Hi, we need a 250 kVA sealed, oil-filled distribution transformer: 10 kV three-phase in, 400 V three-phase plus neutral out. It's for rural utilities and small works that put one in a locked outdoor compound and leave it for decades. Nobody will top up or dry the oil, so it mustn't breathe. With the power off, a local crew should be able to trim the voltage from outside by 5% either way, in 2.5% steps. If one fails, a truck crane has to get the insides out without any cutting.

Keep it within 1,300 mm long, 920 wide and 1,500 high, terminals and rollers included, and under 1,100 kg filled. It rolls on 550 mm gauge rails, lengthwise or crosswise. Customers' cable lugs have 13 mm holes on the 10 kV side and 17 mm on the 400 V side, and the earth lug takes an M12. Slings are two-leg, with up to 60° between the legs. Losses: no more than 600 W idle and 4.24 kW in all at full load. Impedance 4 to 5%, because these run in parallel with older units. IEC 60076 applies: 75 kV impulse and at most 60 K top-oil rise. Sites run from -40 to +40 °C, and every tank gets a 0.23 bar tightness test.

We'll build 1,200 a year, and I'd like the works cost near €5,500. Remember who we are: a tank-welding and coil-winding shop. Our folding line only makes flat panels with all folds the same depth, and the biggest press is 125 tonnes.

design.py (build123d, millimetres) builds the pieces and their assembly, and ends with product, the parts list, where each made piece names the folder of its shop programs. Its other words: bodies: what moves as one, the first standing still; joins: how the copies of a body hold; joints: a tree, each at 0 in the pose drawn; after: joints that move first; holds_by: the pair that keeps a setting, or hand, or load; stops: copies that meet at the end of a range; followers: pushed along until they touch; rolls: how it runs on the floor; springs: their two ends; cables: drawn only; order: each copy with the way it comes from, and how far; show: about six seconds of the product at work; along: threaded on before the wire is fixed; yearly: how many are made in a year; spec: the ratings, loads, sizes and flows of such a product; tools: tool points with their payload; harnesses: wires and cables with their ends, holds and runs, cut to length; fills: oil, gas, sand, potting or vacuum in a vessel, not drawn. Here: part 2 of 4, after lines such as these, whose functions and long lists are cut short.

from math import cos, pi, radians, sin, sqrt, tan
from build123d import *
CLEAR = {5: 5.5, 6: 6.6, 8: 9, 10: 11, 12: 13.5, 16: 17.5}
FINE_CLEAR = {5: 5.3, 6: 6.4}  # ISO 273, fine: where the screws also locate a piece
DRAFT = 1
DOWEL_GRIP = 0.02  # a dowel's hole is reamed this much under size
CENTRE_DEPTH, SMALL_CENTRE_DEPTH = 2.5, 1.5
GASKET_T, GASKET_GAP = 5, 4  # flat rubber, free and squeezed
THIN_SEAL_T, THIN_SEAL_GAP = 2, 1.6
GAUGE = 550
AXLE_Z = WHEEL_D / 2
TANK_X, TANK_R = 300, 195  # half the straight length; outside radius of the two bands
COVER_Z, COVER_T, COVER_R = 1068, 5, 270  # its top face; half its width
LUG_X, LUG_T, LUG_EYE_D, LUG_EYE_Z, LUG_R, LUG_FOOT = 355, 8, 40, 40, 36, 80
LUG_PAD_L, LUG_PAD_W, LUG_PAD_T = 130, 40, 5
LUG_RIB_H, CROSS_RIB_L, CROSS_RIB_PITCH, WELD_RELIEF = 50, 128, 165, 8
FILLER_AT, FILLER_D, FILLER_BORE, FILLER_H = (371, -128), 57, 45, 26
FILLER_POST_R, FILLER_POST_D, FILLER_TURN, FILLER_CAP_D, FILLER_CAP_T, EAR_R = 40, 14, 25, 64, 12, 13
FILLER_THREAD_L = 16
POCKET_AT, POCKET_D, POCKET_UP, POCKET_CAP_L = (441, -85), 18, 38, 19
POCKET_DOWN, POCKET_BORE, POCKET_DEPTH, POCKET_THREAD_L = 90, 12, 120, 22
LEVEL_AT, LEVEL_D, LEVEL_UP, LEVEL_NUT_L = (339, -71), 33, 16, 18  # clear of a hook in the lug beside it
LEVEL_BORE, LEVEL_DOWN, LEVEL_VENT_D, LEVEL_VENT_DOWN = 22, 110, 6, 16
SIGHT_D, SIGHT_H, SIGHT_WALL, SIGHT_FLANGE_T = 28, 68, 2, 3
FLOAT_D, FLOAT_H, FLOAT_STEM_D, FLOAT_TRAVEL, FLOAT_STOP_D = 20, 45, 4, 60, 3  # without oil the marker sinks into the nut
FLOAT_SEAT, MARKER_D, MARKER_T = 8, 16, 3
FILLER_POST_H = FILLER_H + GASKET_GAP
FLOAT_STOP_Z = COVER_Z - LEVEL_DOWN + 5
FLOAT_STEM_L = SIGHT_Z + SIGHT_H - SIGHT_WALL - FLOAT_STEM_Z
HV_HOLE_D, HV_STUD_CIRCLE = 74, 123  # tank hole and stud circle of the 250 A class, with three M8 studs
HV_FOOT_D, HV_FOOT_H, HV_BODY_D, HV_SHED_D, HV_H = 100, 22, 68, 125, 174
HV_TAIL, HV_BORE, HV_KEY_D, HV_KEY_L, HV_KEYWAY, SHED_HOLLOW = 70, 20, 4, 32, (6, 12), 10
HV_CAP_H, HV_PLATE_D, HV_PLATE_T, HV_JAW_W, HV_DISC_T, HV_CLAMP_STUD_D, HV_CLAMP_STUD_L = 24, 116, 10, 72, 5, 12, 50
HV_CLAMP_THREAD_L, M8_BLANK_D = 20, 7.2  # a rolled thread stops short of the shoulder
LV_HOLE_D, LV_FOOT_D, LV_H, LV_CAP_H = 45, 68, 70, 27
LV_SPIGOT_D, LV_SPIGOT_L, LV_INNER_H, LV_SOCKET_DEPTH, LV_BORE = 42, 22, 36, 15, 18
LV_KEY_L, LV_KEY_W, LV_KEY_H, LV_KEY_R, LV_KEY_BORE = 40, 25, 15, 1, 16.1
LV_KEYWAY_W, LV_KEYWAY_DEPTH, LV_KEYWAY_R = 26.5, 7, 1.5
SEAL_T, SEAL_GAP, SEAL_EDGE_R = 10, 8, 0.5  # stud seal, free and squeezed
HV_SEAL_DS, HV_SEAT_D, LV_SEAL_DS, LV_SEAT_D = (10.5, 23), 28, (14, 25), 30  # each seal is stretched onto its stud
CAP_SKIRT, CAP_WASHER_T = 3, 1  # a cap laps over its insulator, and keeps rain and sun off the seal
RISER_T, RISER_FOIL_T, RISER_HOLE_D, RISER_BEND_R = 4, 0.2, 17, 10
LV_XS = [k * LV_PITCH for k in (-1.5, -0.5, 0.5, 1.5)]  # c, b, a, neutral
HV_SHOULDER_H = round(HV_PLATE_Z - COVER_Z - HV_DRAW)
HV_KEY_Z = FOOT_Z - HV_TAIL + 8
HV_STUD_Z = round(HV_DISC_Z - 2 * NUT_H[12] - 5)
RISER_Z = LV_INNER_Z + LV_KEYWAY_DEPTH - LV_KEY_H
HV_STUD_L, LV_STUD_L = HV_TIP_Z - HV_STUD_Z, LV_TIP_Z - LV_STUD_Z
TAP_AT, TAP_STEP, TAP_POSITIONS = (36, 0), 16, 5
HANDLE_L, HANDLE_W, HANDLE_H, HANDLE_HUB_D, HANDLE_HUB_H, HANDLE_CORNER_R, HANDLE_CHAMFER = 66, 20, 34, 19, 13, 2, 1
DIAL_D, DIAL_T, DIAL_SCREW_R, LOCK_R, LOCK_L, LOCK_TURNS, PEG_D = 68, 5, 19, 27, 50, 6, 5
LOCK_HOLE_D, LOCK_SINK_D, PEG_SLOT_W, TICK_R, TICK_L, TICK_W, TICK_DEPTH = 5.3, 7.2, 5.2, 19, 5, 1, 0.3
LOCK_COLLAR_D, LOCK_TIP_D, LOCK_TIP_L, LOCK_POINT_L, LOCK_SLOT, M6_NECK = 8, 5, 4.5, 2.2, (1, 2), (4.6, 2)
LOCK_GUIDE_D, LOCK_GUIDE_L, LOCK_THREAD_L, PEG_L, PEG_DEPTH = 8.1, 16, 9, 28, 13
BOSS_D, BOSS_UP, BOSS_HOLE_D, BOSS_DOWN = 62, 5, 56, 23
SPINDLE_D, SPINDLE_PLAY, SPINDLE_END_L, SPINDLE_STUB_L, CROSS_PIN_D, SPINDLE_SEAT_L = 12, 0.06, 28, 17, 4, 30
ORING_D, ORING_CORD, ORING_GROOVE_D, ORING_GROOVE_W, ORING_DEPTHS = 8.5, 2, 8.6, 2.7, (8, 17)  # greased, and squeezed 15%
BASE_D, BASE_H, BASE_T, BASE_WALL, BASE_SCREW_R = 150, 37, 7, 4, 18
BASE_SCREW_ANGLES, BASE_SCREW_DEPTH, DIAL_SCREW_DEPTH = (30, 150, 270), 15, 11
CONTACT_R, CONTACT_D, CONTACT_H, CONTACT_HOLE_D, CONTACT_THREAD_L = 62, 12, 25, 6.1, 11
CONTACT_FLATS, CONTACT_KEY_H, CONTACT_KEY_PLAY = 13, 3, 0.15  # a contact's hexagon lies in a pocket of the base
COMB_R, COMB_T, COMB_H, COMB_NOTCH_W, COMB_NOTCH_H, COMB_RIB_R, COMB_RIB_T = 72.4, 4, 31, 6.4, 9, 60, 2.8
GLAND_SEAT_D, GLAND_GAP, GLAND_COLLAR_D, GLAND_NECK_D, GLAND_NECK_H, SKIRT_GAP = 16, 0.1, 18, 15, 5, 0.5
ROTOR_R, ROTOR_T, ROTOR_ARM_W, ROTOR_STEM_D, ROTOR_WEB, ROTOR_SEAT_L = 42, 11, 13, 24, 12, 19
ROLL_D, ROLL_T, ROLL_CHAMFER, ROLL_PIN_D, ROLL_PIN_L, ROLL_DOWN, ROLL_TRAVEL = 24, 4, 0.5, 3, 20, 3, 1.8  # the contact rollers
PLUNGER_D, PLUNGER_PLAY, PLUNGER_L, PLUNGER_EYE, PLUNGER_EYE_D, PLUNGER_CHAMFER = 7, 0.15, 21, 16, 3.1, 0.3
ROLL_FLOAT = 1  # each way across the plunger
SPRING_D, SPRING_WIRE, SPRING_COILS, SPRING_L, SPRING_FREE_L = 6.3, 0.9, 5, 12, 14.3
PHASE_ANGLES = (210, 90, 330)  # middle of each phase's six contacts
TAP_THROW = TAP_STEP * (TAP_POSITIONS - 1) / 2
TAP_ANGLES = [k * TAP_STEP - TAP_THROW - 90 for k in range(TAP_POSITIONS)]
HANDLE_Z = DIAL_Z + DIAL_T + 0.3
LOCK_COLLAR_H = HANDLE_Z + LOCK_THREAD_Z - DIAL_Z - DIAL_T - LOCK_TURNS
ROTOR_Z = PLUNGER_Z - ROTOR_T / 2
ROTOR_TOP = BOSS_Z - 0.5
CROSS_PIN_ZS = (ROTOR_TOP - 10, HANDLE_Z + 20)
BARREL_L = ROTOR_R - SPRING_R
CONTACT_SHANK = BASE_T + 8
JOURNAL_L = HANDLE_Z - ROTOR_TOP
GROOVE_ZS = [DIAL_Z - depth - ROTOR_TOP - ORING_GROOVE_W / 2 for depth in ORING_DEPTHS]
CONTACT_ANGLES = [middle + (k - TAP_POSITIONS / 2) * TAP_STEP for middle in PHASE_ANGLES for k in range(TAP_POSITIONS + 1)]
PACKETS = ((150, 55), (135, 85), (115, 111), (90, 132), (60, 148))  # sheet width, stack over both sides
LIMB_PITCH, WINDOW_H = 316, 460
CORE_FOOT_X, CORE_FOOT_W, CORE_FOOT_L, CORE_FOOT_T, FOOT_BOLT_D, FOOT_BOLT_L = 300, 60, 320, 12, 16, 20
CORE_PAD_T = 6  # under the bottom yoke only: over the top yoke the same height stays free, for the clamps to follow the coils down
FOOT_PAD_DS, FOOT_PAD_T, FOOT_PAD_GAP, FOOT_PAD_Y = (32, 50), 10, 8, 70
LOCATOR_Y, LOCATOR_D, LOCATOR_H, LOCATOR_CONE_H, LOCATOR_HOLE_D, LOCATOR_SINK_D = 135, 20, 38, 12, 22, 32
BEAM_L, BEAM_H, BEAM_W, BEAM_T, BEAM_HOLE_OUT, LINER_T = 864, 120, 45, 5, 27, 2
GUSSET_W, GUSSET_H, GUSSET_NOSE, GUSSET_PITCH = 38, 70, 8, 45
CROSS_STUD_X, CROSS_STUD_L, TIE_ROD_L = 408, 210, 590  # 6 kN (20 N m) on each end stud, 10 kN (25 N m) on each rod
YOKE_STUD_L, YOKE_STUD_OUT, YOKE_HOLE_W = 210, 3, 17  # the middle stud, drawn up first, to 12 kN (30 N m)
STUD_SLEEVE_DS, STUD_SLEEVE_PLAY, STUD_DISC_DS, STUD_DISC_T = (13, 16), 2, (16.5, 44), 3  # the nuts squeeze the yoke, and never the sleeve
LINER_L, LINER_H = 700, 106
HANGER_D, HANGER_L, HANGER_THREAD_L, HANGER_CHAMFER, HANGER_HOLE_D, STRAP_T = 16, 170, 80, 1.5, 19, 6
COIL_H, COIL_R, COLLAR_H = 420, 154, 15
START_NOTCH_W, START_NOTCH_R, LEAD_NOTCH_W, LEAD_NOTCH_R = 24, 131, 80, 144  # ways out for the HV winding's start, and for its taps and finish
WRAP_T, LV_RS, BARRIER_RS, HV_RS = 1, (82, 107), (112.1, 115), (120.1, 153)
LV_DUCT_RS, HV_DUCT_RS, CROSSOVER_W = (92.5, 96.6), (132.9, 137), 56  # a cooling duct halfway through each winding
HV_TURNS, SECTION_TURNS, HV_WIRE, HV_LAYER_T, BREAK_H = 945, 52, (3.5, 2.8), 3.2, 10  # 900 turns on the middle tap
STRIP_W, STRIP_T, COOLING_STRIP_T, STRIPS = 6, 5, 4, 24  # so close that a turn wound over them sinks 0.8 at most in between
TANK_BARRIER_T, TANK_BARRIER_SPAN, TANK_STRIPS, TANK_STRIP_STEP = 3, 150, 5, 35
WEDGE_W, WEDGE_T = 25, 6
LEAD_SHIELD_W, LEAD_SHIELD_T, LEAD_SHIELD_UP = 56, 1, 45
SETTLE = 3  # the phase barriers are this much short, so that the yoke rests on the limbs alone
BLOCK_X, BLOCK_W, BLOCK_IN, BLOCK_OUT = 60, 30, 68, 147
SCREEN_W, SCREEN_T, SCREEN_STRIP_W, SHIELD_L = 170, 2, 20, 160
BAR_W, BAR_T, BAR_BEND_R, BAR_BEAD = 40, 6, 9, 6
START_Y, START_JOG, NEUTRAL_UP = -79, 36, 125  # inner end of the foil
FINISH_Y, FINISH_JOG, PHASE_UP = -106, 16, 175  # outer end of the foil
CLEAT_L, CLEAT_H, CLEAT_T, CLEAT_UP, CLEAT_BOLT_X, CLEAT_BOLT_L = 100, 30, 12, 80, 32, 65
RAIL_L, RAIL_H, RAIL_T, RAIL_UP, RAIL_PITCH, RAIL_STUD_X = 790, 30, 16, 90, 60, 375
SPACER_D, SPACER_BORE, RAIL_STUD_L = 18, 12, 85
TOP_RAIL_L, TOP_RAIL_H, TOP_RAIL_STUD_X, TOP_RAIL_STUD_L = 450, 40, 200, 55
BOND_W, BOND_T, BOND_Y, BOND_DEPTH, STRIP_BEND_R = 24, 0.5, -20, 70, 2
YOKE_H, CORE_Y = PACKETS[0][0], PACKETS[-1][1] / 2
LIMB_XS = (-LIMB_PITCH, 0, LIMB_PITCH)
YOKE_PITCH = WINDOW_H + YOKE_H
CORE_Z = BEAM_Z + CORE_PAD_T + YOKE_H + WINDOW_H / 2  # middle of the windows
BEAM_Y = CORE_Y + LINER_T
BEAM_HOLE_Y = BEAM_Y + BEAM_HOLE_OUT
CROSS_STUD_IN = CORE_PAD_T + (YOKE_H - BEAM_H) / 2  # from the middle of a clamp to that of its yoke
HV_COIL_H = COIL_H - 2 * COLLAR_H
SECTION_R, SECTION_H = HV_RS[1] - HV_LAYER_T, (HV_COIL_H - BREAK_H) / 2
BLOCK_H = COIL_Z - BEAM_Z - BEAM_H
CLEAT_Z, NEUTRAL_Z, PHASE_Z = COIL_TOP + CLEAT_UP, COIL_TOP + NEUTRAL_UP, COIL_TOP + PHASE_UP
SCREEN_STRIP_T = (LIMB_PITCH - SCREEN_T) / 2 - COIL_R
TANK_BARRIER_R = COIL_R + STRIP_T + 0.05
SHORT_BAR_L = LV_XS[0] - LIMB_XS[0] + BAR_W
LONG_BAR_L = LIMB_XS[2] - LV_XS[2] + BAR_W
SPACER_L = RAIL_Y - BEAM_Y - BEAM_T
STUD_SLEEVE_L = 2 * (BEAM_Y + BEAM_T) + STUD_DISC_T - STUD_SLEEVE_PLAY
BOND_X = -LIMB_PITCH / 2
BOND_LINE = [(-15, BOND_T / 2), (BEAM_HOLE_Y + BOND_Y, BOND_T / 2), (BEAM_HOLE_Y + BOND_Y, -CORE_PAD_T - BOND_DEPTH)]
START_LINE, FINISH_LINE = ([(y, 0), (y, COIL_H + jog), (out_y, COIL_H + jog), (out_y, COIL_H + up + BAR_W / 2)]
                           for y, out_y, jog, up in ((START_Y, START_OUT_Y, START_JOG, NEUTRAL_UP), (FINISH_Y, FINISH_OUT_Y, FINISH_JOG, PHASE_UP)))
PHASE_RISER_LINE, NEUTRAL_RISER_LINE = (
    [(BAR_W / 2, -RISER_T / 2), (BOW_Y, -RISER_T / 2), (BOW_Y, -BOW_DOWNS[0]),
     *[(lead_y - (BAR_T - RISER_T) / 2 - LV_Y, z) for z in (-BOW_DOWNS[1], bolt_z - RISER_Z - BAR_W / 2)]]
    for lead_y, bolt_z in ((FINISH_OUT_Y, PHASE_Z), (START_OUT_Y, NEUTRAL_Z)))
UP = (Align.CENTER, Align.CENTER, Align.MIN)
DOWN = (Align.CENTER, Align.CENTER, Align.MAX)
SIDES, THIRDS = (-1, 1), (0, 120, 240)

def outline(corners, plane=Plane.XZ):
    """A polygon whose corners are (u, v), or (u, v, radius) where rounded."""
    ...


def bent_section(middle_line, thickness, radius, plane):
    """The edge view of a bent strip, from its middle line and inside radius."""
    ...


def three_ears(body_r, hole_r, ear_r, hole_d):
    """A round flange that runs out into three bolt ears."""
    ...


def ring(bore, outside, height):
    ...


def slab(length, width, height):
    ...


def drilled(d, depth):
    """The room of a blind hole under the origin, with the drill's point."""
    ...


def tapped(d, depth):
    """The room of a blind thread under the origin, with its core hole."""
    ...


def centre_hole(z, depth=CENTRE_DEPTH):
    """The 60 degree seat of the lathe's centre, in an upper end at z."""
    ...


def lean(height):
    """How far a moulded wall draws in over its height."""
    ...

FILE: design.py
def make_lug_pad():
    """Spreads the lug's pull over the cover."""
    with BuildPart() as part:
        with BuildSketch():
            RectangleRounded(LUG_PAD_L, LUG_PAD_W, 5)
        extrude(amount=LUG_PAD_T)
    return part.part


def make_lifting_lug():
    with BuildPart() as part:
        with BuildSketch(Plane.XZ):
            with BuildLine():
                crown = CenterArc((0, LUG_EYE_Z), LUG_R, 6, 168)
                Polyline(crown @ 1, (-LUG_FOOT / 2, 0), (LUG_FOOT / 2, 0), crown @ 0)
            make_face()
            with Locations((0, LUG_EYE_Z)):
                Circle(LUG_EYE_D / 2, mode=Mode.SUBTRACT)
        extrude(amount=LUG_T / 2, both=True)
    return part.part


def cover_rib(length, plane):
    """Its upper corners are cut away for the welds that it crosses."""
    with BuildPart() as part:
        with BuildSketch(plane) as sketch:
            Rectangle(length, LUG_RIB_H, align=(Align.CENTER, Align.MAX))
            chamfer(sketch.vertices().group_by(Axis.Y)[-1], WELD_RELIEF)
        extrude(amount=LUG_T / 2, both=True)
    return part.part


def make_lug_rib():
    """Under a lug: it leads the sling's pull to the ribs at its ends"""
    return cover_rib(CROSS_RIB_PITCH - LUG_T, Plane.XZ)


def make_cross_rib():
    """Spreads the lug rib's load along the rim"""
    return cover_rib(CROSS_RIB_L, Plane.YZ)


def make_hanger_rib():
    """Spans between two hangers"""
    return cover_rib(2 * BEAM_HOLE_Y - HANGER_D, Plane.YZ)


def make_hanger():
    """Hangs the active part under the cover. Its two nuts are set to the tank's measured depth, after drying"""
    with BuildPart() as part:
        Cylinder(HANGER_D / 2, HANGER_L, align=UP)
        chamfer(part.edges().sort_by(Axis.Z)[-1], HANGER_CHAMFER)
        revolve(centre_hole(HANGER_L), Axis.Z, mode=Mode.SUBTRACT)
    return part.part


def make_filler_neck():
    with BuildPart() as part:
        add(ring(FILLER_BORE, FILLER_D, FILLER_H))
        chamfer(part.edges().group_by(Axis.Z)[-1], 0.5)
    return part.part


def make_filler_gasket():
    return ring(FILLER_BORE - 1, FILLER_D + 1, GASKET_T)


def make_filler_post():
    """Takes a bolt of the cap, and is the stop for its gasket."""
    for_bolt = tapped(8, FILLER_THREAD_L)
    with BuildPart() as part:
        Cylinder(FILLER_POST_D / 2, FILLER_POST_H, align=UP)
        chamfer(part.edges().sort_by(Axis.Z)[-1], 0.5)
        with Locations((0, 0, FILLER_POST_H)):
            add(for_bolt, mode=Mode.SUBTRACT)
    return part.part


def make_filler_cap():
    with BuildPart() as part:
        extrude(three_ears(FILLER_CAP_D / 2, FILLER_POST_R, EAR_R, CLEAR[8]), amount=FILLER_CAP_T)
    return part.part


def make_thermometer_pocket():
    with BuildPart() as part:
        with Locations((0, 0, POCKET_UP)):
            Cylinder(POCKET_D / 2, POCKET_UP + POCKET_DOWN, align=DOWN)
        chamfer(part.edges().filter_by(GeomType.CIRCLE), 1)
        bore = drilled(POCKET_BORE, POCKET_DEPTH)
        with Locations((0, 0, POCKET_UP)):
            add(bore, mode=Mode.SUBTRACT)
    return part.part


def make_pocket_cap():
    """Origin on the pocket's mouth."""
    with BuildPart() as part:
        revolve(outline([(0, 0), (POCKET_D / 2, 0, 1), (POCKET_D / 2, -POCKET_CAP_L), (12, -POCKET_CAP_L), (11.5, 3, 4), (0, 3)]), Axis.Z)
    return part.part


def make_gauge_socket():
    """Threaded above the cover, and the float's guide under it."""
    with BuildPart() as part:
        with Locations((0, 0, LEVEL_UP)):
            Cylinder(LEVEL_D / 2, LEVEL_UP + LEVEL_DOWN, align=DOWN)
        chamfer(part.edges().sort_by(Axis.Z)[-1], 1)
        Hole(LEVEL_BORE / 2)
        with Locations(Pos(0, 0, FLOAT_STOP_Z - COVER_Z) * Rot(0, 90, 0)):
            Hole(FLOAT_STOP_D / 2)
        with Locations(Pos(0, 0, -LEVEL_VENT_DOWN) * Rot(0, 90, 0)):
            Hole(LEVEL_VENT_D / 2)  # lets gas from under the cover reach the float
    return part.part


def make_gauge_seal():
    return ring(LEVEL_BORE + 1, LEVEL_D - 2, THIN_SEAL_T)


def make_sight_cap():
    r, flange = SIGHT_D / 2, LEVEL_D / 2 - 1
    with BuildPart() as part:
        revolve(outline([(r - SIGHT_WALL, 0), (flange, 0), (flange, SIGHT_FLANGE_T), (r, SIGHT_FLANGE_T), (r - 1.5, SIGHT_H, 4), (0, SIGHT_H),
                         (0, SIGHT_H - SIGHT_WALL), (r - 1.5 - SIGHT_WALL, SIGHT_H - SIGHT_WALL, 2)]), Axis.Z)
    return part.part


def make_gauge_nut():
    """Origin under the lip that draws the sight cap down."""
    with BuildPart() as part:
        with BuildSketch(Plane.XY.offset(-LEVEL_NUT_L)):
            RegularPolygon(19.5, 12, major_radius=False, rotation=15)
        extrude(amount=LEVEL_NUT_L + 3, taper=DRAFT)
        chamfer(part.edges().group_by(Axis.Z)[-1], 1.5)
        Cylinder(LEVEL_D / 2, LEVEL_NUT_L, align=DOWN, mode=Mode.SUBTRACT)
        fillet(part.edges().filter_by(GeomType.CIRCLE).sort_by(Axis.Z)[-1], 0.8)
        Hole(SIGHT_D / 2 + 0.2)
    return part.part


def make_float():
    """Closed-cell nitrile foam"""
    r = FLOAT_D / 2
    with BuildPart() as part:
        revolve(outline([(0, 0), (r - lean(FLOAT_H / 2), 0, 3), (r, FLOAT_H / 2), (r - lean(FLOAT_H / 2), FLOAT_H, 3), (0, FLOAT_H)]), Axis.Z)
        with Locations((0, 0, FLOAT_H)):
            Hole(FLOAT_STEM_D / 2 + 0.05, FLOAT_SEAT)
    return part.part


def make_float_stem():
    """Its head is the marker behind the sight cap."""
    r, rim, top = FLOAT_STEM_D / 2, MARKER_D / 2, FLOAT_STEM_L
    with BuildPart() as part:
        revolve(outline([(0, 0), (r, 0), (r, top - MARKER_T, 1), (rim, top - MARKER_T + 0.5), (rim, top - 0.5), (r, top), (0, top)]), Axis.Z)
    return part.part


# ---------------------------------------------------------------- bushings
def make_hv_insulator():
    """Origin under the foot. The sheds are hollowed underneath, so that rain drips off their rims."""
    body, shed, foot, bore = HV_BODY_D / 2, HV_SHED_D / 2, HV_FOOT_D / 2, HV_BORE / 2

    def shed_at(z, root):
        return [(root, z + SHED_HOLLOW, 3), (shed - 10, z, 4), (shed, z, 6), (shed, z + 11.5, 6)]

    with BuildPart() as part:
        revolve(outline([(bore, -HV_TAIL), (body - 6, -HV_TAIL, 4), (body, -14, 10), (body, 0), (foot, 0, 2), (foot, HV_FOOT_H, 3), (body, HV_FOOT_H, 1.5),
                         *shed_at(75, body), (body + 1, 97, 12), *shed_at(132, body - 1), (24.5, 157, 10), (22.5, HV_H, 2),
                         (7, HV_H), (7, HV_H - 15), (bore, HV_H - 20)]), Axis.Z)
        with BuildSketch(Plane.YZ):  # takes the stud's key and lets oil into the bore
            with Locations((0, -HV_TAIL)):
                SlotOverall(2 * HV_KEYWAY[1], HV_KEYWAY[0], rotation=90)
        extrude(amount=body, both=True, mode=Mode.SUBTRACT)
    return part.part


def cap_hollow(bore, seat, skirt, height):
    """The inside of a cap from the top down, by these radii: stud hole, seat of the seal, and skirt."""
    seat_z, roof_z = CAP_SKIRT + SEAL_GAP, CAP_SKIRT + CAP_WASHER_T
    return [(bore, height), (bore, seat_z), (seat, seat_z, 1), (seat, roof_z), (skirt, roof_z, 1), (skirt, 0)]


def make_hv_cap():
    with BuildPart() as part:
        revolve(outline([(28.5, 0, 3), (28.5, 8, 4), (19, 13, 5), (14, HV_CAP_H, 3), *cap_hollow(6.75, HV_SEAT_D / 2, 24, HV_CAP_H)]), Axis.Z)
    return part.part


def stud_seal(bore, outside):
    with BuildPart() as part:
        add(ring(bore, outside, SEAL_T))
        fillet(part.edges().filter_by(GeomType.CIRCLE), SEAL_EDGE_R)
    return part.part


def make_hv_seal():
    return stud_seal(*HV_SEAL_DS)


def make_hv_cap_washer():
    """Between cap and insulator: it carries the nut's force, and sets the seal's squeeze"""
    return ring(HV_SEAT_D, 45, CAP_WASHER_T)


def make_hv_gasket():
    return ring(HV_BODY_D, HV_FOOT_D - 2, GASKET_T)


def make_hv_cushion():
    """Keeps the clamp plate off the glaze; open at one side, like the plate."""
    with BuildPart() as part:
        with BuildSketch():
            Circle(HV_FOOT_D / 2 - 2)
            SlotCenterPoint((-HV_FOOT_D, 0), (0, 0), HV_JAW_W, mode=Mode.SUBTRACT)
        extrude(amount=THIN_SEAL_T)
    return part.part


def make_hv_clamp_plate():
    """Slips in under the sheds from the side; its three studs keep it there. Flat, without a step at the ears"""
    with BuildPart() as part:
        extrude(three_ears(HV_PLATE_D / 2, HV_STUD_CIRCLE / 2, EAR_R, CLEAR[8]), amount=HV_PLATE_T)
        with BuildSketch():
            SlotCenterPoint((-HV_FOOT_D, 0), (0, 0), HV_JAW_W)
        extrude(amount=HV_PLATE_T, mode=Mode.SUBTRACT)
    return part.part


def make_hv_clamp_stud():
    """Its nut sets the gasket's squeeze, at 5 N m; the shoulder only guards the porcelain against a heavy hand."""
    with BuildPart() as part:
        Cylinder(HV_CLAMP_STUD_D / 2, HV_SHOULDER_H, align=UP)
        Cylinder(M8_BLANK_D / 2, HV_CLAMP_STUD_L - HV_CLAMP_THREAD_L, align=UP)
        with Locations((0, 0, HV_CLAMP_STUD_L)):
            Cylinder(4, HV_CLAMP_THREAD_L, align=DOWN)
        chamfer(part.edges().sort_by(Axis.Z)[-1], 1)
    return part.part


def terminal_stud(d, length):
    with BuildPart() as part:
        Cylinder(d / 2, length, align=UP)
        chamfer(part.edges().filter_by(GeomType.CIRCLE), d / 10)
        revolve(centre_hole(length), Axis.Z, mode=Mode.SUBTRACT)
    return part.part


def make_hv_stud():
    """Terminal: stud M12, for a lug with a 13 hole. A cross pin keeps it from turning under the spanner."""
    with BuildPart() as part:
        add(terminal_stud(12, HV_STUD_L))
        with Locations(Pos(0, 0, HV_KEY_Z - HV_STUD_Z) * Rot(0, 90, 0)):
            Hole(HV_KEY_D / 2)
    return part.part


def make_hv_stud_disc():
    """Bears under the insulator against the pull of the top nuts"""
    return ring(12.5, 36, HV_DISC_T)


def make_lv_insulator():
    foot, spigot, bore = LV_FOOT_D / 2, LV_SPIGOT_D / 2, LV_BORE / 2
    with BuildPart() as part:
        revolve(outline([(bore, -LV_SPIGOT_L), (spigot, -LV_SPIGOT_L, 2), (spigot, 0), (foot, 0, 2), (foot, 12, 8), (26.5, 29, 20), (25.5, 41, 1.5),
                         (foot, 40, 2), (foot, 45, 3), (21, 61, 8), (18.5, LV_H, 1.5), (bore, LV_H)]), Axis.Z)
    return part.part


def make_lv_cap():
    with BuildPart() as part:
        revolve(outline([(25, 0, 2), (25, 8, 6), (19.5, 17, 8), (18.5, LV_CAP_H, 3), *cap_hollow(8.75, LV_SEAT_D / 2, 20.5, LV_CAP_H)]), Axis.Z)
    return part.part


def make_lv_inner_insulator():
    """Grips the cover from underneath, round the outer half's spigot; the slot takes the stud's key"""
    socket, floor = LV_SPIGOT_D / 2 + 1.5, LV_INNER_H - LV_SOCKET_DEPTH
    with BuildPart() as part:
        revolve(outline([(LV_BORE / 2, 0), (29, 0, 3), (32, floor, 8), (32, LV_INNER_H, 2), (socket, LV_INNER_H), (socket, floor, 2), (LV_BORE / 2, floor)]), Axis.Z)
        with BuildSketch(Plane.YZ):
            RectangleRounded(LV_KEYWAY_W, 2 * LV_KEYWAY_DEPTH, LV_KEYWAY_R)
        extrude(amount=LV_FOOT_D / 2, both=True, mode=Mode.SUBTRACT)
    return part.part


def make_lv_seal():
    return stud_seal(*LV_SEAL_DS)


def make_lv_cap_washer():
    """Leads the nut's force past the stud seal to the foot gasket"""
    return ring(LV_SEAT_D, 38, CAP_WASHER_T)


def make_lv_gasket():
    return ring(LV_SPIGOT_D, LV_FOOT_D - 2, GASKET_T)


def make_lv_cushion():
    """Stretched over the spigot, it keeps the inner insulator off the cover"""
    return ring(LV_SPIGOT_D, LV_FOOT_D - 2, THIN_SEAL_T)


def make_lv_stud():
    """Terminal: stud M16, for a lug or angle with a 17 hole. The bushing's nut takes 20 N m; a lug is clamped between the two nuts above it."""
    return terminal_stud(16, LV_STUD_L)


def make_lv_stud_key():
    """Silver-soldered onto the stud: it keeps it from turning under the spanner, and is the riser's contact face"""
    with BuildPart() as part:
        Box(LV_KEY_L, LV_KEY_W, LV_KEY_H, align=UP)
        fillet(part.edges().filter_by(Axis.X), LV_KEY_R)
        Hole(LV_KEY_BORE / 2)
    return part.part


# ---------------------------------------------------------------- tap switch
def make_switch_boss():
    """Origin on the cover's top face."""
    bore, spigot, top = GLAND_SEAT_D / 2, BOSS_HOLE_D / 2, BOSS_D / 2
    for_dial, for_base = tapped(5, DIAL_SCREW_DEPTH), tapped(6, BASE_SCREW_DEPTH)
    with BuildPart() as part:
        revolve(outline([(bore, -BOSS_DOWN), (spigot - 1, -BOSS_DOWN), (spigot, 1 - BOSS_DOWN), (spigot, 0), (top, 0),
                         (top, BOSS_UP - 0.5), (top - 0.5, BOSS_UP), (bore + 0.5, BOSS_UP), (bore, BOSS_UP - 0.5)]), Axis.Z)
        with Locations((0, 0, BOSS_UP)), PolarLocations(DIAL_SCREW_R, 2):
            add(for_dial, mode=Mode.SUBTRACT)
        with Locations((0, 0, -BOSS_DOWN)), PolarLocations(BASE_SCREW_R, 3, BASE_SCREW_ANGLES[0]):
            add(for_base, rotation=(180, 0, 0), mode=Mode.SUBTRACT)
    return part.part


def make_gland_bush():
    """Brass, silver-soldered into the boss, so that spindle and O-rings touch nothing that rusts. Its neck stands above the dial, under the handle's skirt.
    Origin under its collar. The O-rings enter by the long lead-in underneath"""
    bore, body, collar, neck = SPINDLE_D / 2, (GLAND_SEAT_D - GLAND_GAP) / 2, GLAND_COLLAR_D / 2, GLAND_NECK_D / 2
    foot, top = -BOSS_UP - BOSS_DOWN, DIAL_T + GLAND_NECK_H
    with BuildPart() as part:
        revolve(outline([(bore, foot + 2.5), (bore + 1, foot), (body - 0.3, foot), (body, foot + 0.3), (body, 0), (collar, 0), (collar, DIAL_T),
                         (neck, DIAL_T), (neck, top - 0.5), (neck - 0.5, top), (bore, top)]), Axis.Z)
    return part.part


def peg_slot():
    with BuildSketch(mode=Mode.PRIVATE) as sketch:
        with BuildLine(mode=Mode.PRIVATE):
            track = CenterArc((0, 0), LOCK_R, 90 - TAP_THROW, 2 * TAP_THROW)
        SlotArc(track, PEG_SLOT_W)
    return sketch.sketch


def dial_blank():
    return ring(GLAND_COLLAR_D + 0.5, DIAL_D, DIAL_T)


def make_dial():
    """Five countersunk holes for the lock screw, each with its tick, and an arc slot whose ends stop the handle's peg."""
    with BuildPart() as part:
        add(dial_blank())
        extrude(peg_slot(), amount=DIAL_T, dir=(0, 0, 1), mode=Mode.SUBTRACT)
        with Locations((0, 0, DIAL_T)), PolarLocations(LOCK_R, TAP_POSITIONS, TAP_ANGLES[0], 2 * TAP_THROW, endpoint=True):
            CounterSinkHole(LOCK_HOLE_D / 2, LOCK_SINK_D / 2, counter_sink_angle=90)
        with PolarLocations(DIAL_SCREW_R, 2):
            Hole(FINE_CLEAR[5] / 2)
        with BuildSketch(Plane.XY.offset(DIAL_T)):
            with PolarLocations(TICK_R, TAP_POSITIONS, TAP_ANGLES[0], 2 * TAP_THROW, endpoint=True):
                SlotCenterToCenter(TICK_L, TICK_W)
        extrude(amount=-TICK_DEPTH, mode=Mode.SUBTRACT)
    return part.part


def make_tap_handle():
    """Its hub is hollowed to a skirt, which keeps the rain off the gland."""
    seat, for_peg = drilled(SPINDLE_D, SPINDLE_SEAT_L), drilled(PEG_D - DOWEL_GRIP, PEG_DEPTH)
    with BuildPart() as part:
        with BuildSketch(Plane.XY.offset(HANDLE_HUB_H)):
            RectangleRounded(HANDLE_W, HANDLE_L, HANDLE_CORNER_R)
        extrude(amount=HANDLE_H)
        chamfer(part.edges().group_by(Axis.Z)[-1], HANDLE_CHAMFER)
        Cylinder(HANDLE_HUB_D / 2, HANDLE_HUB_H, align=UP)
        Cylinder(GLAND_NECK_D / 2 + SKIRT_GAP, GLAND_NECK_H + SKIRT_GAP, align=UP, mode=Mode.SUBTRACT)
        add(seat, rotation=(180, 0, 0), mode=Mode.SUBTRACT)
        with Locations(Pos(0, 0, CROSS_PIN_ZS[1] - HANDLE_Z) * Rot(0, 90, 0)):
            Hole(CROSS_PIN_D / 2)
        with Locations((0, -LOCK_R, HANDLE_HUB_H + HANDLE_H)):
            CounterBoreHole(3, CLEAR[6] / 2, HANDLE_H - LOCK_GUIDE_L - LOCK_THREAD_L)
        with Locations((0, -LOCK_R, HANDLE_HUB_H)):
            Cylinder(LOCK_GUIDE_D / 2, LOCK_GUIDE_L, align=UP, mode=Mode.SUBTRACT)
        with Locations((0, LOCK_R, HANDLE_HUB_H)):
            add(for_peg, rotation=(180, 0, 0), mode=Mode.SUBTRACT)
    return part.part


def m6_shank(shoulder, tip):
    """From a shoulder through the thread relief to the chamfered tip."""
    neck, start = M6_NECK[0] / 2, shoulder + M6_NECK[1]
    return [(neck, shoulder), (neck, start), (3, start), (3, tip - 3 + neck), (neck, tip), (0, tip)]


def make_lock_screw():
    """Origin under its long collar, which slides in the handle and takes the side load. It seats on the dial when locked, and in the handle when free.
    Its point draws the handle onto the nearest tap."""
    collar, tip = LOCK_COLLAR_D / 2, LOCK_TIP_D / 2
    with BuildPart() as part:
        revolve(outline([(0, -LOCK_TIP_L), (tip - LOCK_POINT_L, -LOCK_TIP_L), (tip, LOCK_POINT_L - LOCK_TIP_L), (tip, 0),
                         (collar, 0), (collar, LOCK_COLLAR_H), *m6_shank(LOCK_COLLAR_H, LOCK_L)]), Axis.Z)
        revolve(centre_hole(LOCK_L, SMALL_CENTRE_DEPTH), Axis.Z, mode=Mode.SUBTRACT)
        with Locations((0, 0, LOCK_L)):
            Box(LOCK_SLOT[0], LOCK_COLLAR_D, LOCK_SLOT[1], align=DOWN, mode=Mode.SUBTRACT)
    return part.part


def make_spindle():
    """Origin where it leaves the rotor"""
    groove = ring(ORING_GROOVE_D, SPINDLE_D, ORING_GROOVE_W)
    with BuildPart() as part:
        with Locations((0, 0, -SPINDLE_STUB_L)):
            Cylinder((SPINDLE_D - SPINDLE_PLAY) / 2, SPINDLE_STUB_L + JOURNAL_L + SPINDLE_END_L, align=UP)
        chamfer(part.edges().filter_by(GeomType.CIRCLE), 1)
        revolve(centre_hole(JOURNAL_L + SPINDLE_END_L), Axis.Z, mode=Mode.SUBTRACT)
        with Locations([(0, 0, z) for z in GROOVE_ZS]):
            add(groove, mode=Mode.SUBTRACT)
        with Locations([Pos(0, 0, z - ROTOR_TOP) * Rot(0, 90, 0) for z in CROSS_PIN_ZS]):
            Hole(CROSS_PIN_D / 2)
    return part.part


def lug_comb():
    """Hangs under the brim round one phase's contacts: a rib parts each from the next,
    and a notch in the wall behind it holds its lug's barrel, pointing outward, while the screw is tightened"""
    half, taps = TAP_STEP * (TAP_POSITIONS + 1) / 2, TAP_POSITIONS + 1
    floor, mouth = COMB_NOTCH_W / 2, COMB_NOTCH_W / 2 + lean(COMB_NOTCH_H)
    with BuildPart(mode=Mode.PRIVATE) as notch:
        extrude(outline([(-mouth, -COMB_H), (mouth, -COMB_H), (floor, COMB_NOTCH_H - COMB_H, 1), (-floor, COMB_NOTCH_H - COMB_H, 1)], Plane.YZ), amount=COMB_T, both=True)
    with BuildPart(mode=Mode.PRIVATE) as part:
        with BuildSketch(Plane.YX):
            with BuildLine(mode=Mode.PRIVATE):
                wall = CenterArc((0, 0), COMB_R, 90 - half, 2 * half)
            SlotArc(wall, COMB_T)
        extrude(amount=COMB_H, taper=DRAFT)
        with BuildSketch(Plane.YX):
            with PolarLocations((COMB_R + COMB_RIB_R) / 2, TAP_POSITIONS, 90 - TAP_THROW, 2 * TAP_THROW, endpoint=True):
                RectangleRounded(COMB_R - COMB_RIB_R, COMB_RIB_T, 1)
        extrude(amount=COMB_H - 2, taper=DRAFT)
        with PolarLocations(COMB_R, taps, TAP_STEP / 2 - half, taps * TAP_STEP):
            add(notch.part, mode=Mode.SUBTRACT)
    return part.part


def make_switch_base():
    """A bell whose brim carries the fixed contacts, each keyed in a pocket"""
    top, mouth, comb = BOSS_HOLE_D / 2 + 1, BOSS_HOLE_D / 2 + 7, lug_comb()
    contacts = [Rot(0, 0, angle) * Pos(CONTACT_R, 0) for angle in CONTACT_ANGLES]
    with BuildPart() as part:
        revolve(outline([(ROTOR_STEM_D / 2 + 0.3, BASE_H), (top, BASE_H, 2), (mouth, BASE_T, 3), (BASE_D / 2 - 0.2, BASE_T), (BASE_D / 2, 0),
                         (mouth - BASE_WALL + 1, 0, 3), (top - BASE_WALL + 0.5, BASE_H - BASE_WALL, 1), (ROTOR_STEM_D / 2 + 0.5, BASE_H - BASE_WALL)]), Axis.Z)
        with PolarLocations(0, 3, PHASE_ANGLES[1]):
            add(comb)
        with PolarLocations(BASE_SCREW_R, 3, BASE_SCREW_ANGLES[0]):
            Hole(FINE_CLEAR[6] / 2)
        with Locations(contacts):
            Cone(CONTACT_HOLE_D / 2, CONTACT_HOLE_D / 2 + lean(BASE_T), BASE_T, align=UP, mode=Mode.SUBTRACT)
        with BuildSketch():
            with Locations(contacts):
                RegularPolygon((CONTACT_FLATS + CONTACT_KEY_PLAY) / 2 + lean(CONTACT_KEY_H), 6, major_radius=False)
        extrude(amount=CONTACT_KEY_H, taper=DRAFT, mode=Mode.SUBTRACT)
    return part.part


def make_tap_contact():
    """An M6 shank, a hexagon that keeps it from turning, and the contact barrel with a thread in its end for the tap lead's lug"""
    r, for_screw = CONTACT_D / 2, tapped(5, CONTACT_THREAD_L)
    with BuildPart() as part:
        revolve(outline([(0, -CONTACT_H), (r, -CONTACT_H, 1), (r, CONTACT_KEY_H), *m6_shank(CONTACT_KEY_H, CONTACT_SHANK)]), Axis.Z)
        with BuildSketch():
            RegularPolygon(CONTACT_FLATS / 2, 6, major_radius=False)
        extrude(amount=CONTACT_KEY_H)
        with Locations((0, 0, -CONTACT_H)):
            add(for_screw, rotation=(180, 0, 0), mode=Mode.SUBTRACT)
    return part.part


def rotor_moulding():
    """A hollow stem with an arm for each phase"""
    height, stem, seat = ROTOR_TOP - ROTOR_Z, ROTOR_STEM_D / 2, SPINDLE_D / 2
    with BuildPart() as part:
        with BuildSketch():
            with PolarLocations(ROTOR_R / 2, 3, PHASE_ANGLES[1]):
                RectangleRounded(ROTOR_R, ROTOR_ARM_W, 2)
        extrude(amount=ROTOR_T, taper=DRAFT)
        Cone(stem + lean(height), stem, height, align=UP)
        Cone(seat, seat - 1, height - ROTOR_SEAT_L - ROTOR_WEB, align=UP, mode=Mode.SUBTRACT)
        with Locations((0, 0, height)):
            Cone(seat - 1, seat - 0.5, ROTOR_SEAT_L, align=DOWN, mode=Mode.SUBTRACT)
    return part.part


def make_rotor():
    seat, for_plunger = drilled(SPINDLE_D, ROTOR_SEAT_L), drilled(PLUNGER_D, BARREL_L)
    with BuildPart() as part:
        add(rotor_moulding())
        with Locations((0, 0, ROTOR_TOP - ROTOR_Z)):
            add(seat, mode=Mode.SUBTRACT)
        with Locations([Rot(0, 0, angle) * Pos(ROTOR_R, 0, ROTOR_T / 2) * Rot(0, 90, 0) for angle in PHASE_ANGLES]):
            add(for_plunger, mode=Mode.SUBTRACT)
        with Locations(Pos(0, 0, CROSS_PIN_ZS[0] - ROTOR_Z) * Rot(0, 90, 0)):
            Hole(CROSS_PIN_D / 2)
    return part.part


def make_contact_roller():
    """Two on one pin straddle an arm of the rotor. They roll over a contact and drop between it and the next, which is the detent"""
    with BuildPart() as part:
        Cylinder(ROLL_D / 2, ROLL_T, align=UP)
        chamfer(part.edges().filter_by(GeomType.CIRCLE), ROLL_CHAMFER)
        Hole((ROLL_PIN_D - DOWEL_GRIP) / 2)
    return part.part


def make_plunger():
    """The spring pushes it outward; the rollers' pin floats in its slotted eye, so that they seat on both contacts however the handle is locked"""
    with BuildPart() as part:
        Cylinder((PLUNGER_D - PLUNGER_PLAY) / 2, PLUNGER_L, align=UP)
        chamfer(part.edges().filter_by(GeomType.CIRCLE), PLUNGER_CHAMFER)
        with BuildSketch(Plane.YZ):
            with Locations((0, PLUNGER_EYE)):
                SlotCenterToCenter(2 * ROLL_FLOAT, PLUNGER_EYE_D)
        extrude(amount=PLUNGER_D, both=True, mode=Mode.SUBTRACT)
    return part.part


def make_contact_spring():
    """Drawn as the room that its coils fill when fitted"""
    return ring(SPRING_D - 2 * SPRING_WIRE, SPRING_D, SPRING_L)


# ---------------------------------------------------------------- core and clamps
def stacked(sheet):
    """Packets of mitred sheets, stepped to fill the round coil; sheet gives the outline for half a width."""
    with BuildPart() as part:
        for width, stack in PACKETS:
            extrude(outline(sheet(width / 2)), amount=stack / 2, both=True)
    return part.part

def make_yoke():
    """As the bottom yoke lies: mitres and V-notch upward. The notch ends square, round the middle stud:
    only 87% of a limb's flux crosses there, so the iron that is left isn't overworked."""
    with BuildPart() as part:
        add(stacked(lambda h: [(-LIMB_PITCH - h, -h), (LIMB_PITCH + h, -h), (LIMB_PITCH - h, h), (h, h), (0, 0), (-h, h), (h - LIMB_PITCH, h)]))
        Box(YOKE_HOLE_W, 2 * CORE_Y, YOKE_HOLE_W, mode=Mode.SUBTRACT)
    return part.part


def make_top_yoke():
    """The same sheets, lying the same way. Two of the widest packet part for the earth strip"""
    with BuildPart() as part:
        add(make_yoke())
        with Locations((-BOND_X, BOND_Y, -YOKE_H / 2)):
            Box(BOND_W + 2, BOND_T, BOND_DEPTH + CORE_PAD_T, align=UP, mode=Mode.SUBTRACT)
    return part.part


def make_outer_limb():
    z = YOKE_PITCH / 2
    return stacked(lambda h: [(h, -z - h), (h, z + h), (-h, z - h), (-h, h - z)])


def make_middle_limb():
    """Its points are clipped, to pass the middle studs."""
    z, clip = YOKE_PITCH / 2, YOKE_HOLE_W / 2
    return stacked(lambda h: [(side * u, side * v) for side in SIDES for u, v in ((clip, clip - z), (h, h - z), (h, z - h), (clip, z - clip))])


def stud_slot():
    """For the middle stud's sleeve, in a clamp and its liner: they can still follow the coils down."""
    with BuildSketch(Plane.XZ, mode=Mode.PRIVATE) as sketch:
        with Locations((0, CORE_PAD_T / 2 - CROSS_STUD_IN)):
            SlotCenterToCenter(CORE_PAD_T, CLEAR[16], rotation=90)
    return sketch.sketch


def make_yoke_clamp():
    """A channel with its back on y = 0. The flange at +z is the one away from the coils."""
    z, y = (BEAM_H - BEAM_T) / 2, BEAM_T / 2
    with BuildPart() as part:
        extrude(bent_section([(BEAM_W, -z), (y, -z), (y, z), (BEAM_W, z)], BEAM_T, BEAM_T, Plane.YZ), amount=BEAM_L / 2, both=True)
        with Locations((0, 0, -CROSS_STUD_IN)), Locations(Plane.XZ), GridLocations(2 * CROSS_STUD_X, 0, 2, 1):
            Hole(CLEAR[16] / 2)
        extrude(stud_slot(), amount=BEAM_T, both=True, mode=Mode.SUBTRACT)
        with Locations((0, BEAM_HOLE_OUT, z)):
            with GridLocations(LIMB_PITCH, 0, 2, 1):
                Hole(CLEAR[12] / 2)
            with GridLocations(2 * CORE_FOOT_X, 0, 2, 1):
                Hole(HANGER_HOLE_D / 2, BEAM_T)
    return part.part


def make_clamp_gusset():
    """One on each side of a tie rod's nut, between flange and web."""
    corners = [(WELD_RELIEF, 0), (GUSSET_W, 0), (GUSSET_W, GUSSET_NOSE), (GUSSET_NOSE, GUSSET_H), (0, GUSSET_H), (0, WELD_RELIEF)]
    with BuildPart() as part:
        extrude(outline([(*corner, BEAM_T / 2) for corner in corners], Plane.YZ), amount=BEAM_T / 2, both=True)
    return part.part


def make_clamp_liner():
    """Bears on the yoke's whole length."""
    with BuildPart() as part:
        Box(LINER_L, LINER_T, LINER_H)
        extrude(stud_slot(), amount=LINER_T, both=True, mode=Mode.SUBTRACT)
    return part.part


def make_stud_sleeve():
    """Keeps a middle stud off the sheets and the clamps."""
    return ring(*STUD_SLEEVE_DS, STUD_SLEEVE_L)


def make_stud_insulator():
    """Under a middle stud's back washer. The stud is earthed in front only, and so closes no turn round the flux."""
    return ring(*STUD_DISC_DS, STUD_DISC_T)


def make_rod_sleeve():
    """Covers a tie rod where it passes the HV coils; crepe paper, which gives as they settle."""
    return ring(13, 18, COIL_H + 2 * BLOCK_H)


def make_yoke_strap():
    """Ties the top clamps together, clear of the yoke."""
    with BuildPart() as part:
        with BuildSketch():
            RectangleRounded(CORE_FOOT_W, 2 * (BEAM_Y + BEAM_W), 8)
            with GridLocations(0, 2 * BEAM_HOLE_Y, 1, 2):
                Circle(HANGER_HOLE_D / 2, mode=Mode.SUBTRACT)
        extrude(amount=STRAP_T)
    return part.part


def make_core_foot():
    with BuildPart() as part:
        with BuildSketch():
            RectangleRounded(CORE_FOOT_W, CORE_FOOT_L, 8)
        extrude(amount=CORE_FOOT_T)
        with GridLocations(0, 2 * BEAM_HOLE_Y, 1, 2):
            Hole(FOOT_BOLT_D / 2)
        with Locations(Rot(180, 0, 0)), GridLocations(0, 2 * LOCATOR_Y, 1, 2):
            CounterSinkHole(LOCATOR_HOLE_D / 2, LOCATOR_SINK_D / 2, counter_sink_angle=90)
    return part.part


def make_foot_pad():
    """Gives under the active part, so that the cover always reaches its stop."""
    return ring(*FOOT_PAD_DS, FOOT_PAD_T)


def make_core_pad():
    return slab(CORE_FOOT_W, 2 * CORE_Y, CORE_PAD_T)


def make_earth_strip():
    """Tucked between the top yoke's sheets, which are rubbed bare there, and bolted to the clamp; origin under its hole."""
    with BuildPart() as part:
        extrude(bent_section(BOND_LINE, BOND_T, STRIP_BEND_R, Plane.YZ), amount=BOND_W / 2, both=True)
        Hole(CLEAR[12] / 2)
    return part.part


# ---------------------------------------------------------------- coils
def flatted(radius, flat_y):
    with BuildSketch(mode=Mode.PRIVATE) as sketch:
        Circle(radius)
        with Locations((0, flat_y)):
            Rectangle(2 * radius, radius, align=(Align.CENTER, Align.MAX), mode=Mode.SUBTRACT)
    return sketch.sketch


def make_limb_wrap():
    """Flat in front, where the start lead lies on it."""
    flat_y = START_Y + BAR_T / 2
    with BuildPart() as part:
        extrude(flatted(LV_RS[0], flat_y), amount=COIL_H)
        extrude(flatted(LV_RS[0] - WRAP_T, flat_y + WRAP_T), amount=COIL_H, mode=Mode.SUBTRACT)
    return part.part


def make_lead_shield():
    """Covers the limb behind the start lead, up to beyond the lead's bend."""
    return slab(LEAD_SHIELD_W, LEAD_SHIELD_T, COIL_H + LEAD_SHIELD_UP)


def make_limb_wedge():
    """Planed to suit and driven in behind the limb, it draws the coil's flat against the lead shield."""
    return slab(WEDGE_W, WEDGE_T, COIL_H)


def ducted(radii, duct_radii, crossover_angle):
    """A winding's section: two halves with an oil duct between them, but for where the conductor crosses over."""
    with BuildSketch() as sketch:
        Circle(radii[1])
        Circle(duct_radii[1], mode=Mode.SUBTRACT)
        Circle(duct_radii[0])
        with PolarLocations(duct_radii[0], 1, crossover_angle):
            Rectangle(3 * COOLING_STRIP_T, CROSSOVER_W)
        Circle(radii[0], mode=Mode.SUBTRACT)
    return sketch.sketch


def make_lv_coil():
    """Foil and dotted paper, with room for the lead bars and their weld beads. The turns really ease over the inner bar"""
    with BuildPart() as part:
        extrude(ducted(LV_RS, LV_DUCT_RS, -90), amount=COIL_H)
        extrude(flatted(COIL_R, FINISH_Y + BAR_T / 2), amount=COIL_H, mode=Mode.INTERSECT)
        with Locations((0, START_Y + BAR_T / 2)):
            Box(BAR_W + 2 * BAR_BEAD, 2 * BAR_T, COIL_H, align=UP, mode=Mode.SUBTRACT)
    return part.part


def make_duct_strip():
    return slab(STRIP_T, STRIP_W, COIL_H)


def make_cooling_strip():
    return slab(COOLING_STRIP_T, STRIP_W, COIL_H)


def make_main_barrier():
    """A hard cylinder, slid over the LV coil's strips: it bridges the finish lead, and is the former of the HV winding."""
    return ring(2 * BARRIER_RS[0], 2 * BARRIER_RS[1], COIL_H)


def make_hv_coil():
    """Flattened enamelled wire. It starts innermost at the bottom, and after four layers, the duct and four more ends halfway up the ninth.
    That end and two taps before it go to the switch."""
    beyond = ring(2 * SECTION_R, 2 * COIL_R, HV_COIL_H)
    with BuildPart() as part:
        extrude(ducted(HV_RS, HV_DUCT_RS, 90), amount=HV_COIL_H)
        with Locations((0, 0, SECTION_H)):
            add(beyond, mode=Mode.SUBTRACT)
    return part.part


def make_hv_tap_section():
    """The ninth layer beyond the break. Its start and two taps go to the switch, and its finish, at the top, is the line end."""
    return ring(2 * SECTION_R, 2 * HV_RS[1], SECTION_H)


def make_break_collar():
    """Fills the break, and passes the clamps' pressure on."""
    return ring(2 * SECTION_R, 2 * HV_RS[1], BREAK_H)


def make_coil_wrap():
    """Paper over the outermost layer and its taps."""
    return ring(2 * HV_RS[1], 2 * COIL_R, COIL_H)


def make_end_collar():
    """Notched at the back, where the winding's start comes out."""
    with BuildPart() as part:
        add(ring(2 * HV_RS[0], 2 * HV_DUCT_RS[0], COLLAR_H))
        Box(START_NOTCH_W, START_NOTCH_R, COLLAR_H, align=(Align.CENTER, Align.MIN, Align.MIN), mode=Mode.SUBTRACT)
    return part.part


def make_outer_collar():
    """Bears on all five outer layers."""
    return ring(2 * HV_DUCT_RS[1], 2 * HV_RS[1], COLLAR_H)


def make_lead_collar():
    """The outer collar of the top end, notched for the taps and the line lead."""
    with BuildPart() as part:
        add(make_outer_collar())
        with BuildSketch():
            Rectangle(LEAD_NOTCH_W, COIL_R, align=(Align.CENTER, Align.MIN))
            Circle(LEAD_NOTCH_R, mode=Mode.SUBTRACT)
        extrude(amount=COLLAR_H, mode=Mode.SUBTRACT)
    return part.part


def make_end_block():
    return slab(BLOCK_W, BLOCK_OUT - BLOCK_IN, BLOCK_H)


def make_phase_barrier():
    return slab(SCREEN_T, SCREEN_W, WINDOW_H - 2 * SCREEN_T - SETTLE)


def make_tank_barrier():
    """Splits the 26 of oil between an outer HV winding and the tank's end. It lies on duct strips, between the end blocks."""
    inner, outer = TANK_BARRIER_R, TANK_BARRIER_R + TANK_BARRIER_T
    with BuildPart() as part:
        revolve(outline([(inner, 0), (outer, 0), (outer, COIL_H), (inner, COIL_H)]), Axis.Z, TANK_BARRIER_SPAN)
    return part.part


def make_yoke_shield():
    """Covers the yoke's edges where the HV coils pass through the window."""
    return slab(SHIELD_L, SCREEN_W, SCREEN_T)


def make_barrier_strip():
    return slab(SCREEN_STRIP_T, SCREEN_STRIP_W, HV_COIL_H)


# ---------------------------------------------------------------- leads
def lead_bar(middle_line):
    """Runs the foil's whole width, steps out under the yoke clamp and rises in front of it."""
    with BuildPart() as part:
        extrude(bent_section(middle_line, BAR_T, BAR_BEND_R, Plane.YZ), amount=BAR_W / 2, both=True)
    return part.part


def make_start_lead():
    return lead_bar(START_LINE)


def make_finish_lead():
    return lead_bar(FINISH_LINE)


def busbar(length, hole_from_end):
    """Laps its riser 40 x 40, on one M12 bolt at the origin."""
    with BuildPart() as part:
        with BuildSketch(Plane.XZ):
            with Locations((length / 2 - hole_from_end, 0)):
                Rectangle(length, BAR_W)
            Circle(CLEAR[12] / 2, mode=Mode.SUBTRACT)
        extrude(amount=BAR_T / 2, both=True)
    return part.part


def make_neutral_bar():
    return busbar(2 * LIMB_PITCH + BAR_W, LV_XS[3] + LIMB_PITCH + BAR_W / 2)


def make_short_phase_bar():
    return busbar(SHORT_BAR_L, BAR_W / 2)


def make_long_phase_bar():
    return busbar(LONG_BAR_L, BAR_W / 2)


def foil_pack(middle_line):
    """Loose copper foils, press-welded solid over the last 40 at each end."""
    with BuildPart() as part:
        extrude(bent_section(middle_line, RISER_T, RISER_BEND_R, Plane.YZ), amount=BAR_W / 2, both=True)
    return part.part


def riser(middle_line, bolt_z):
    """The flexible link from a bar to its bushing: its bow takes up misfit, heat and the cover's breathing. Origin under the stud's key."""
    with BuildPart() as part:
        add(foil_pack(middle_line))
        Hole(RISER_HOLE_D / 2, RISER_T)
        with Locations(Pos(0, 0, bolt_z - RISER_Z) * Rot(90, 0, 0)):
            Hole(CLEAR[12] / 2)
    return part.part


def make_phase_riser():
    return riser(PHASE_RISER_LINE, PHASE_Z)


def make_neutral_riser():
    return riser(NEUTRAL_RISER_LINE, NEUTRAL_Z)


def make_cleat_tab():
    """Stands on the front clamp's lower flange; origin between its holes."""
    with BuildPart() as part:
        with BuildSketch() as sketch:
            with Locations((0, CLEAT_H / 2)):
                Rectangle(CLEAT_L, CLEAT_UP + CLEAT_H / 2 - BLOCK_H - BEAM_T, align=(Align.CENTER, Align.MAX))
            fillet(sketch.vertices().group_by(Axis.Y)[-1], 5)
            with GridLocations(2 * CLEAT_BOLT_X, 0, 2, 1):
                Circle(CLEAR[8] / 2, mode=Mode.SUBTRACT)
        extrude(amount=-BEAM_T)
    return part.part


def make_cleat():
    """Three of them grip a coil's two leads, which a short circuit drives apart."""
    with BuildPart() as part:
        Box(CLEAT_L, CLEAT_H, CLEAT_T, align=UP)
        with GridLocations(2 * CLEAT_BOLT_X, 0, 2, 1):
            Hole(CLEAR[8] / 2)
    return part.part


def make_top_rail():
    """Carries the tap leads over the back clamp. The countersinks clear the studs' weld collars."""
    with BuildPart() as part:
        Box(TOP_RAIL_L, RAIL_H, TOP_RAIL_H, align=UP)
        with Locations(Rot(180, 0, 0)), GridLocations(2 * TOP_RAIL_STUD_X, 0, 2, 1):
            CounterSinkHole(CLEAR[8] / 2, SPACER_D / 2, counter_sink_angle=90)
    return part.part


def make_lead_rail():
    with BuildPart() as part:
        Box(RAIL_L, RAIL_T, RAIL_H)
        with Locations(Plane.XZ), GridLocations(2 * RAIL_STUD_X, 0, 2, 1):
            Hole(CLEAR[8] / 2)
    return part.part


def make_rail_spacer():
    return ring(SPACER_BORE, SPACER_D, SPACER_L)


# ---------------------------------------------------------------- places
TO_FRONT, TO_BACK, TO_RIGHT, OVER = Rot(90, 0, 0), Rot(-90, 0, 0), Rot(0, 90, 0), Rot(0, 180, 0)  # where a piece's +z points


def lifted(places, *heights):
    """Each place, moved along its own z by each of the heights."""
    return [place * Pos(0, 0, height) for place in places for height in heights]


def round_ends(angles, radius, z):
    """Places on the tank's round ends, +y outward: left end first, its front before its back."""
    return [Pos(sx * TANK_X, 0, z) * Rot(0, 0, -sx * (90 - sy * (90 - angle))) * Pos(0, radius) for sx in SIDES for sy in SIDES for angle in angles]


def duct_angles(bridged_at=None):
    """A duct's strips, evenly spaced. A crossover or a lead bar takes the place of two."""
    angles = [(k + 0.5) * 360 / STRIPS for k in range(STRIPS)]
    return angles if bridged_at is None else [bridged_at + angle for angle in angles[1:-1]]


def round_coils(ducts, thickness):
    """Places for the strips of these ducts (radius, angles) in each coil."""
    return [Pos(x, 0, CORE_Z) * Rot(0, 0, angle) * Pos(r + thickness / 2, 0) for x in LIMB_XS for r, angles in ducts for angle in angles]


DUCTS = {"Duct strip": ((LV_RS[1], duct_angles(-90)), (BARRIER_RS[1], duct_angles())),
         "Cooling strip": ((LV_DUCT_RS[0], duct_angles(-90)), (HV_DUCT_RS[0], duct_angles(90)))}
FACES = [Rot(0, 0, 180), Rot(0, 0, 0)]  # front and back, +y outward
ROLLERS = [Pos(sx * GAUGE / 2, sy * GAUGE / 2) * Rot(0, 0, 90 - 90 * sx) for sx in SIDES for sy in SIDES]
AXLES = [place * Pos(0, 0, AXLE_Z) * TO_RIGHT for place in ROLLERS]
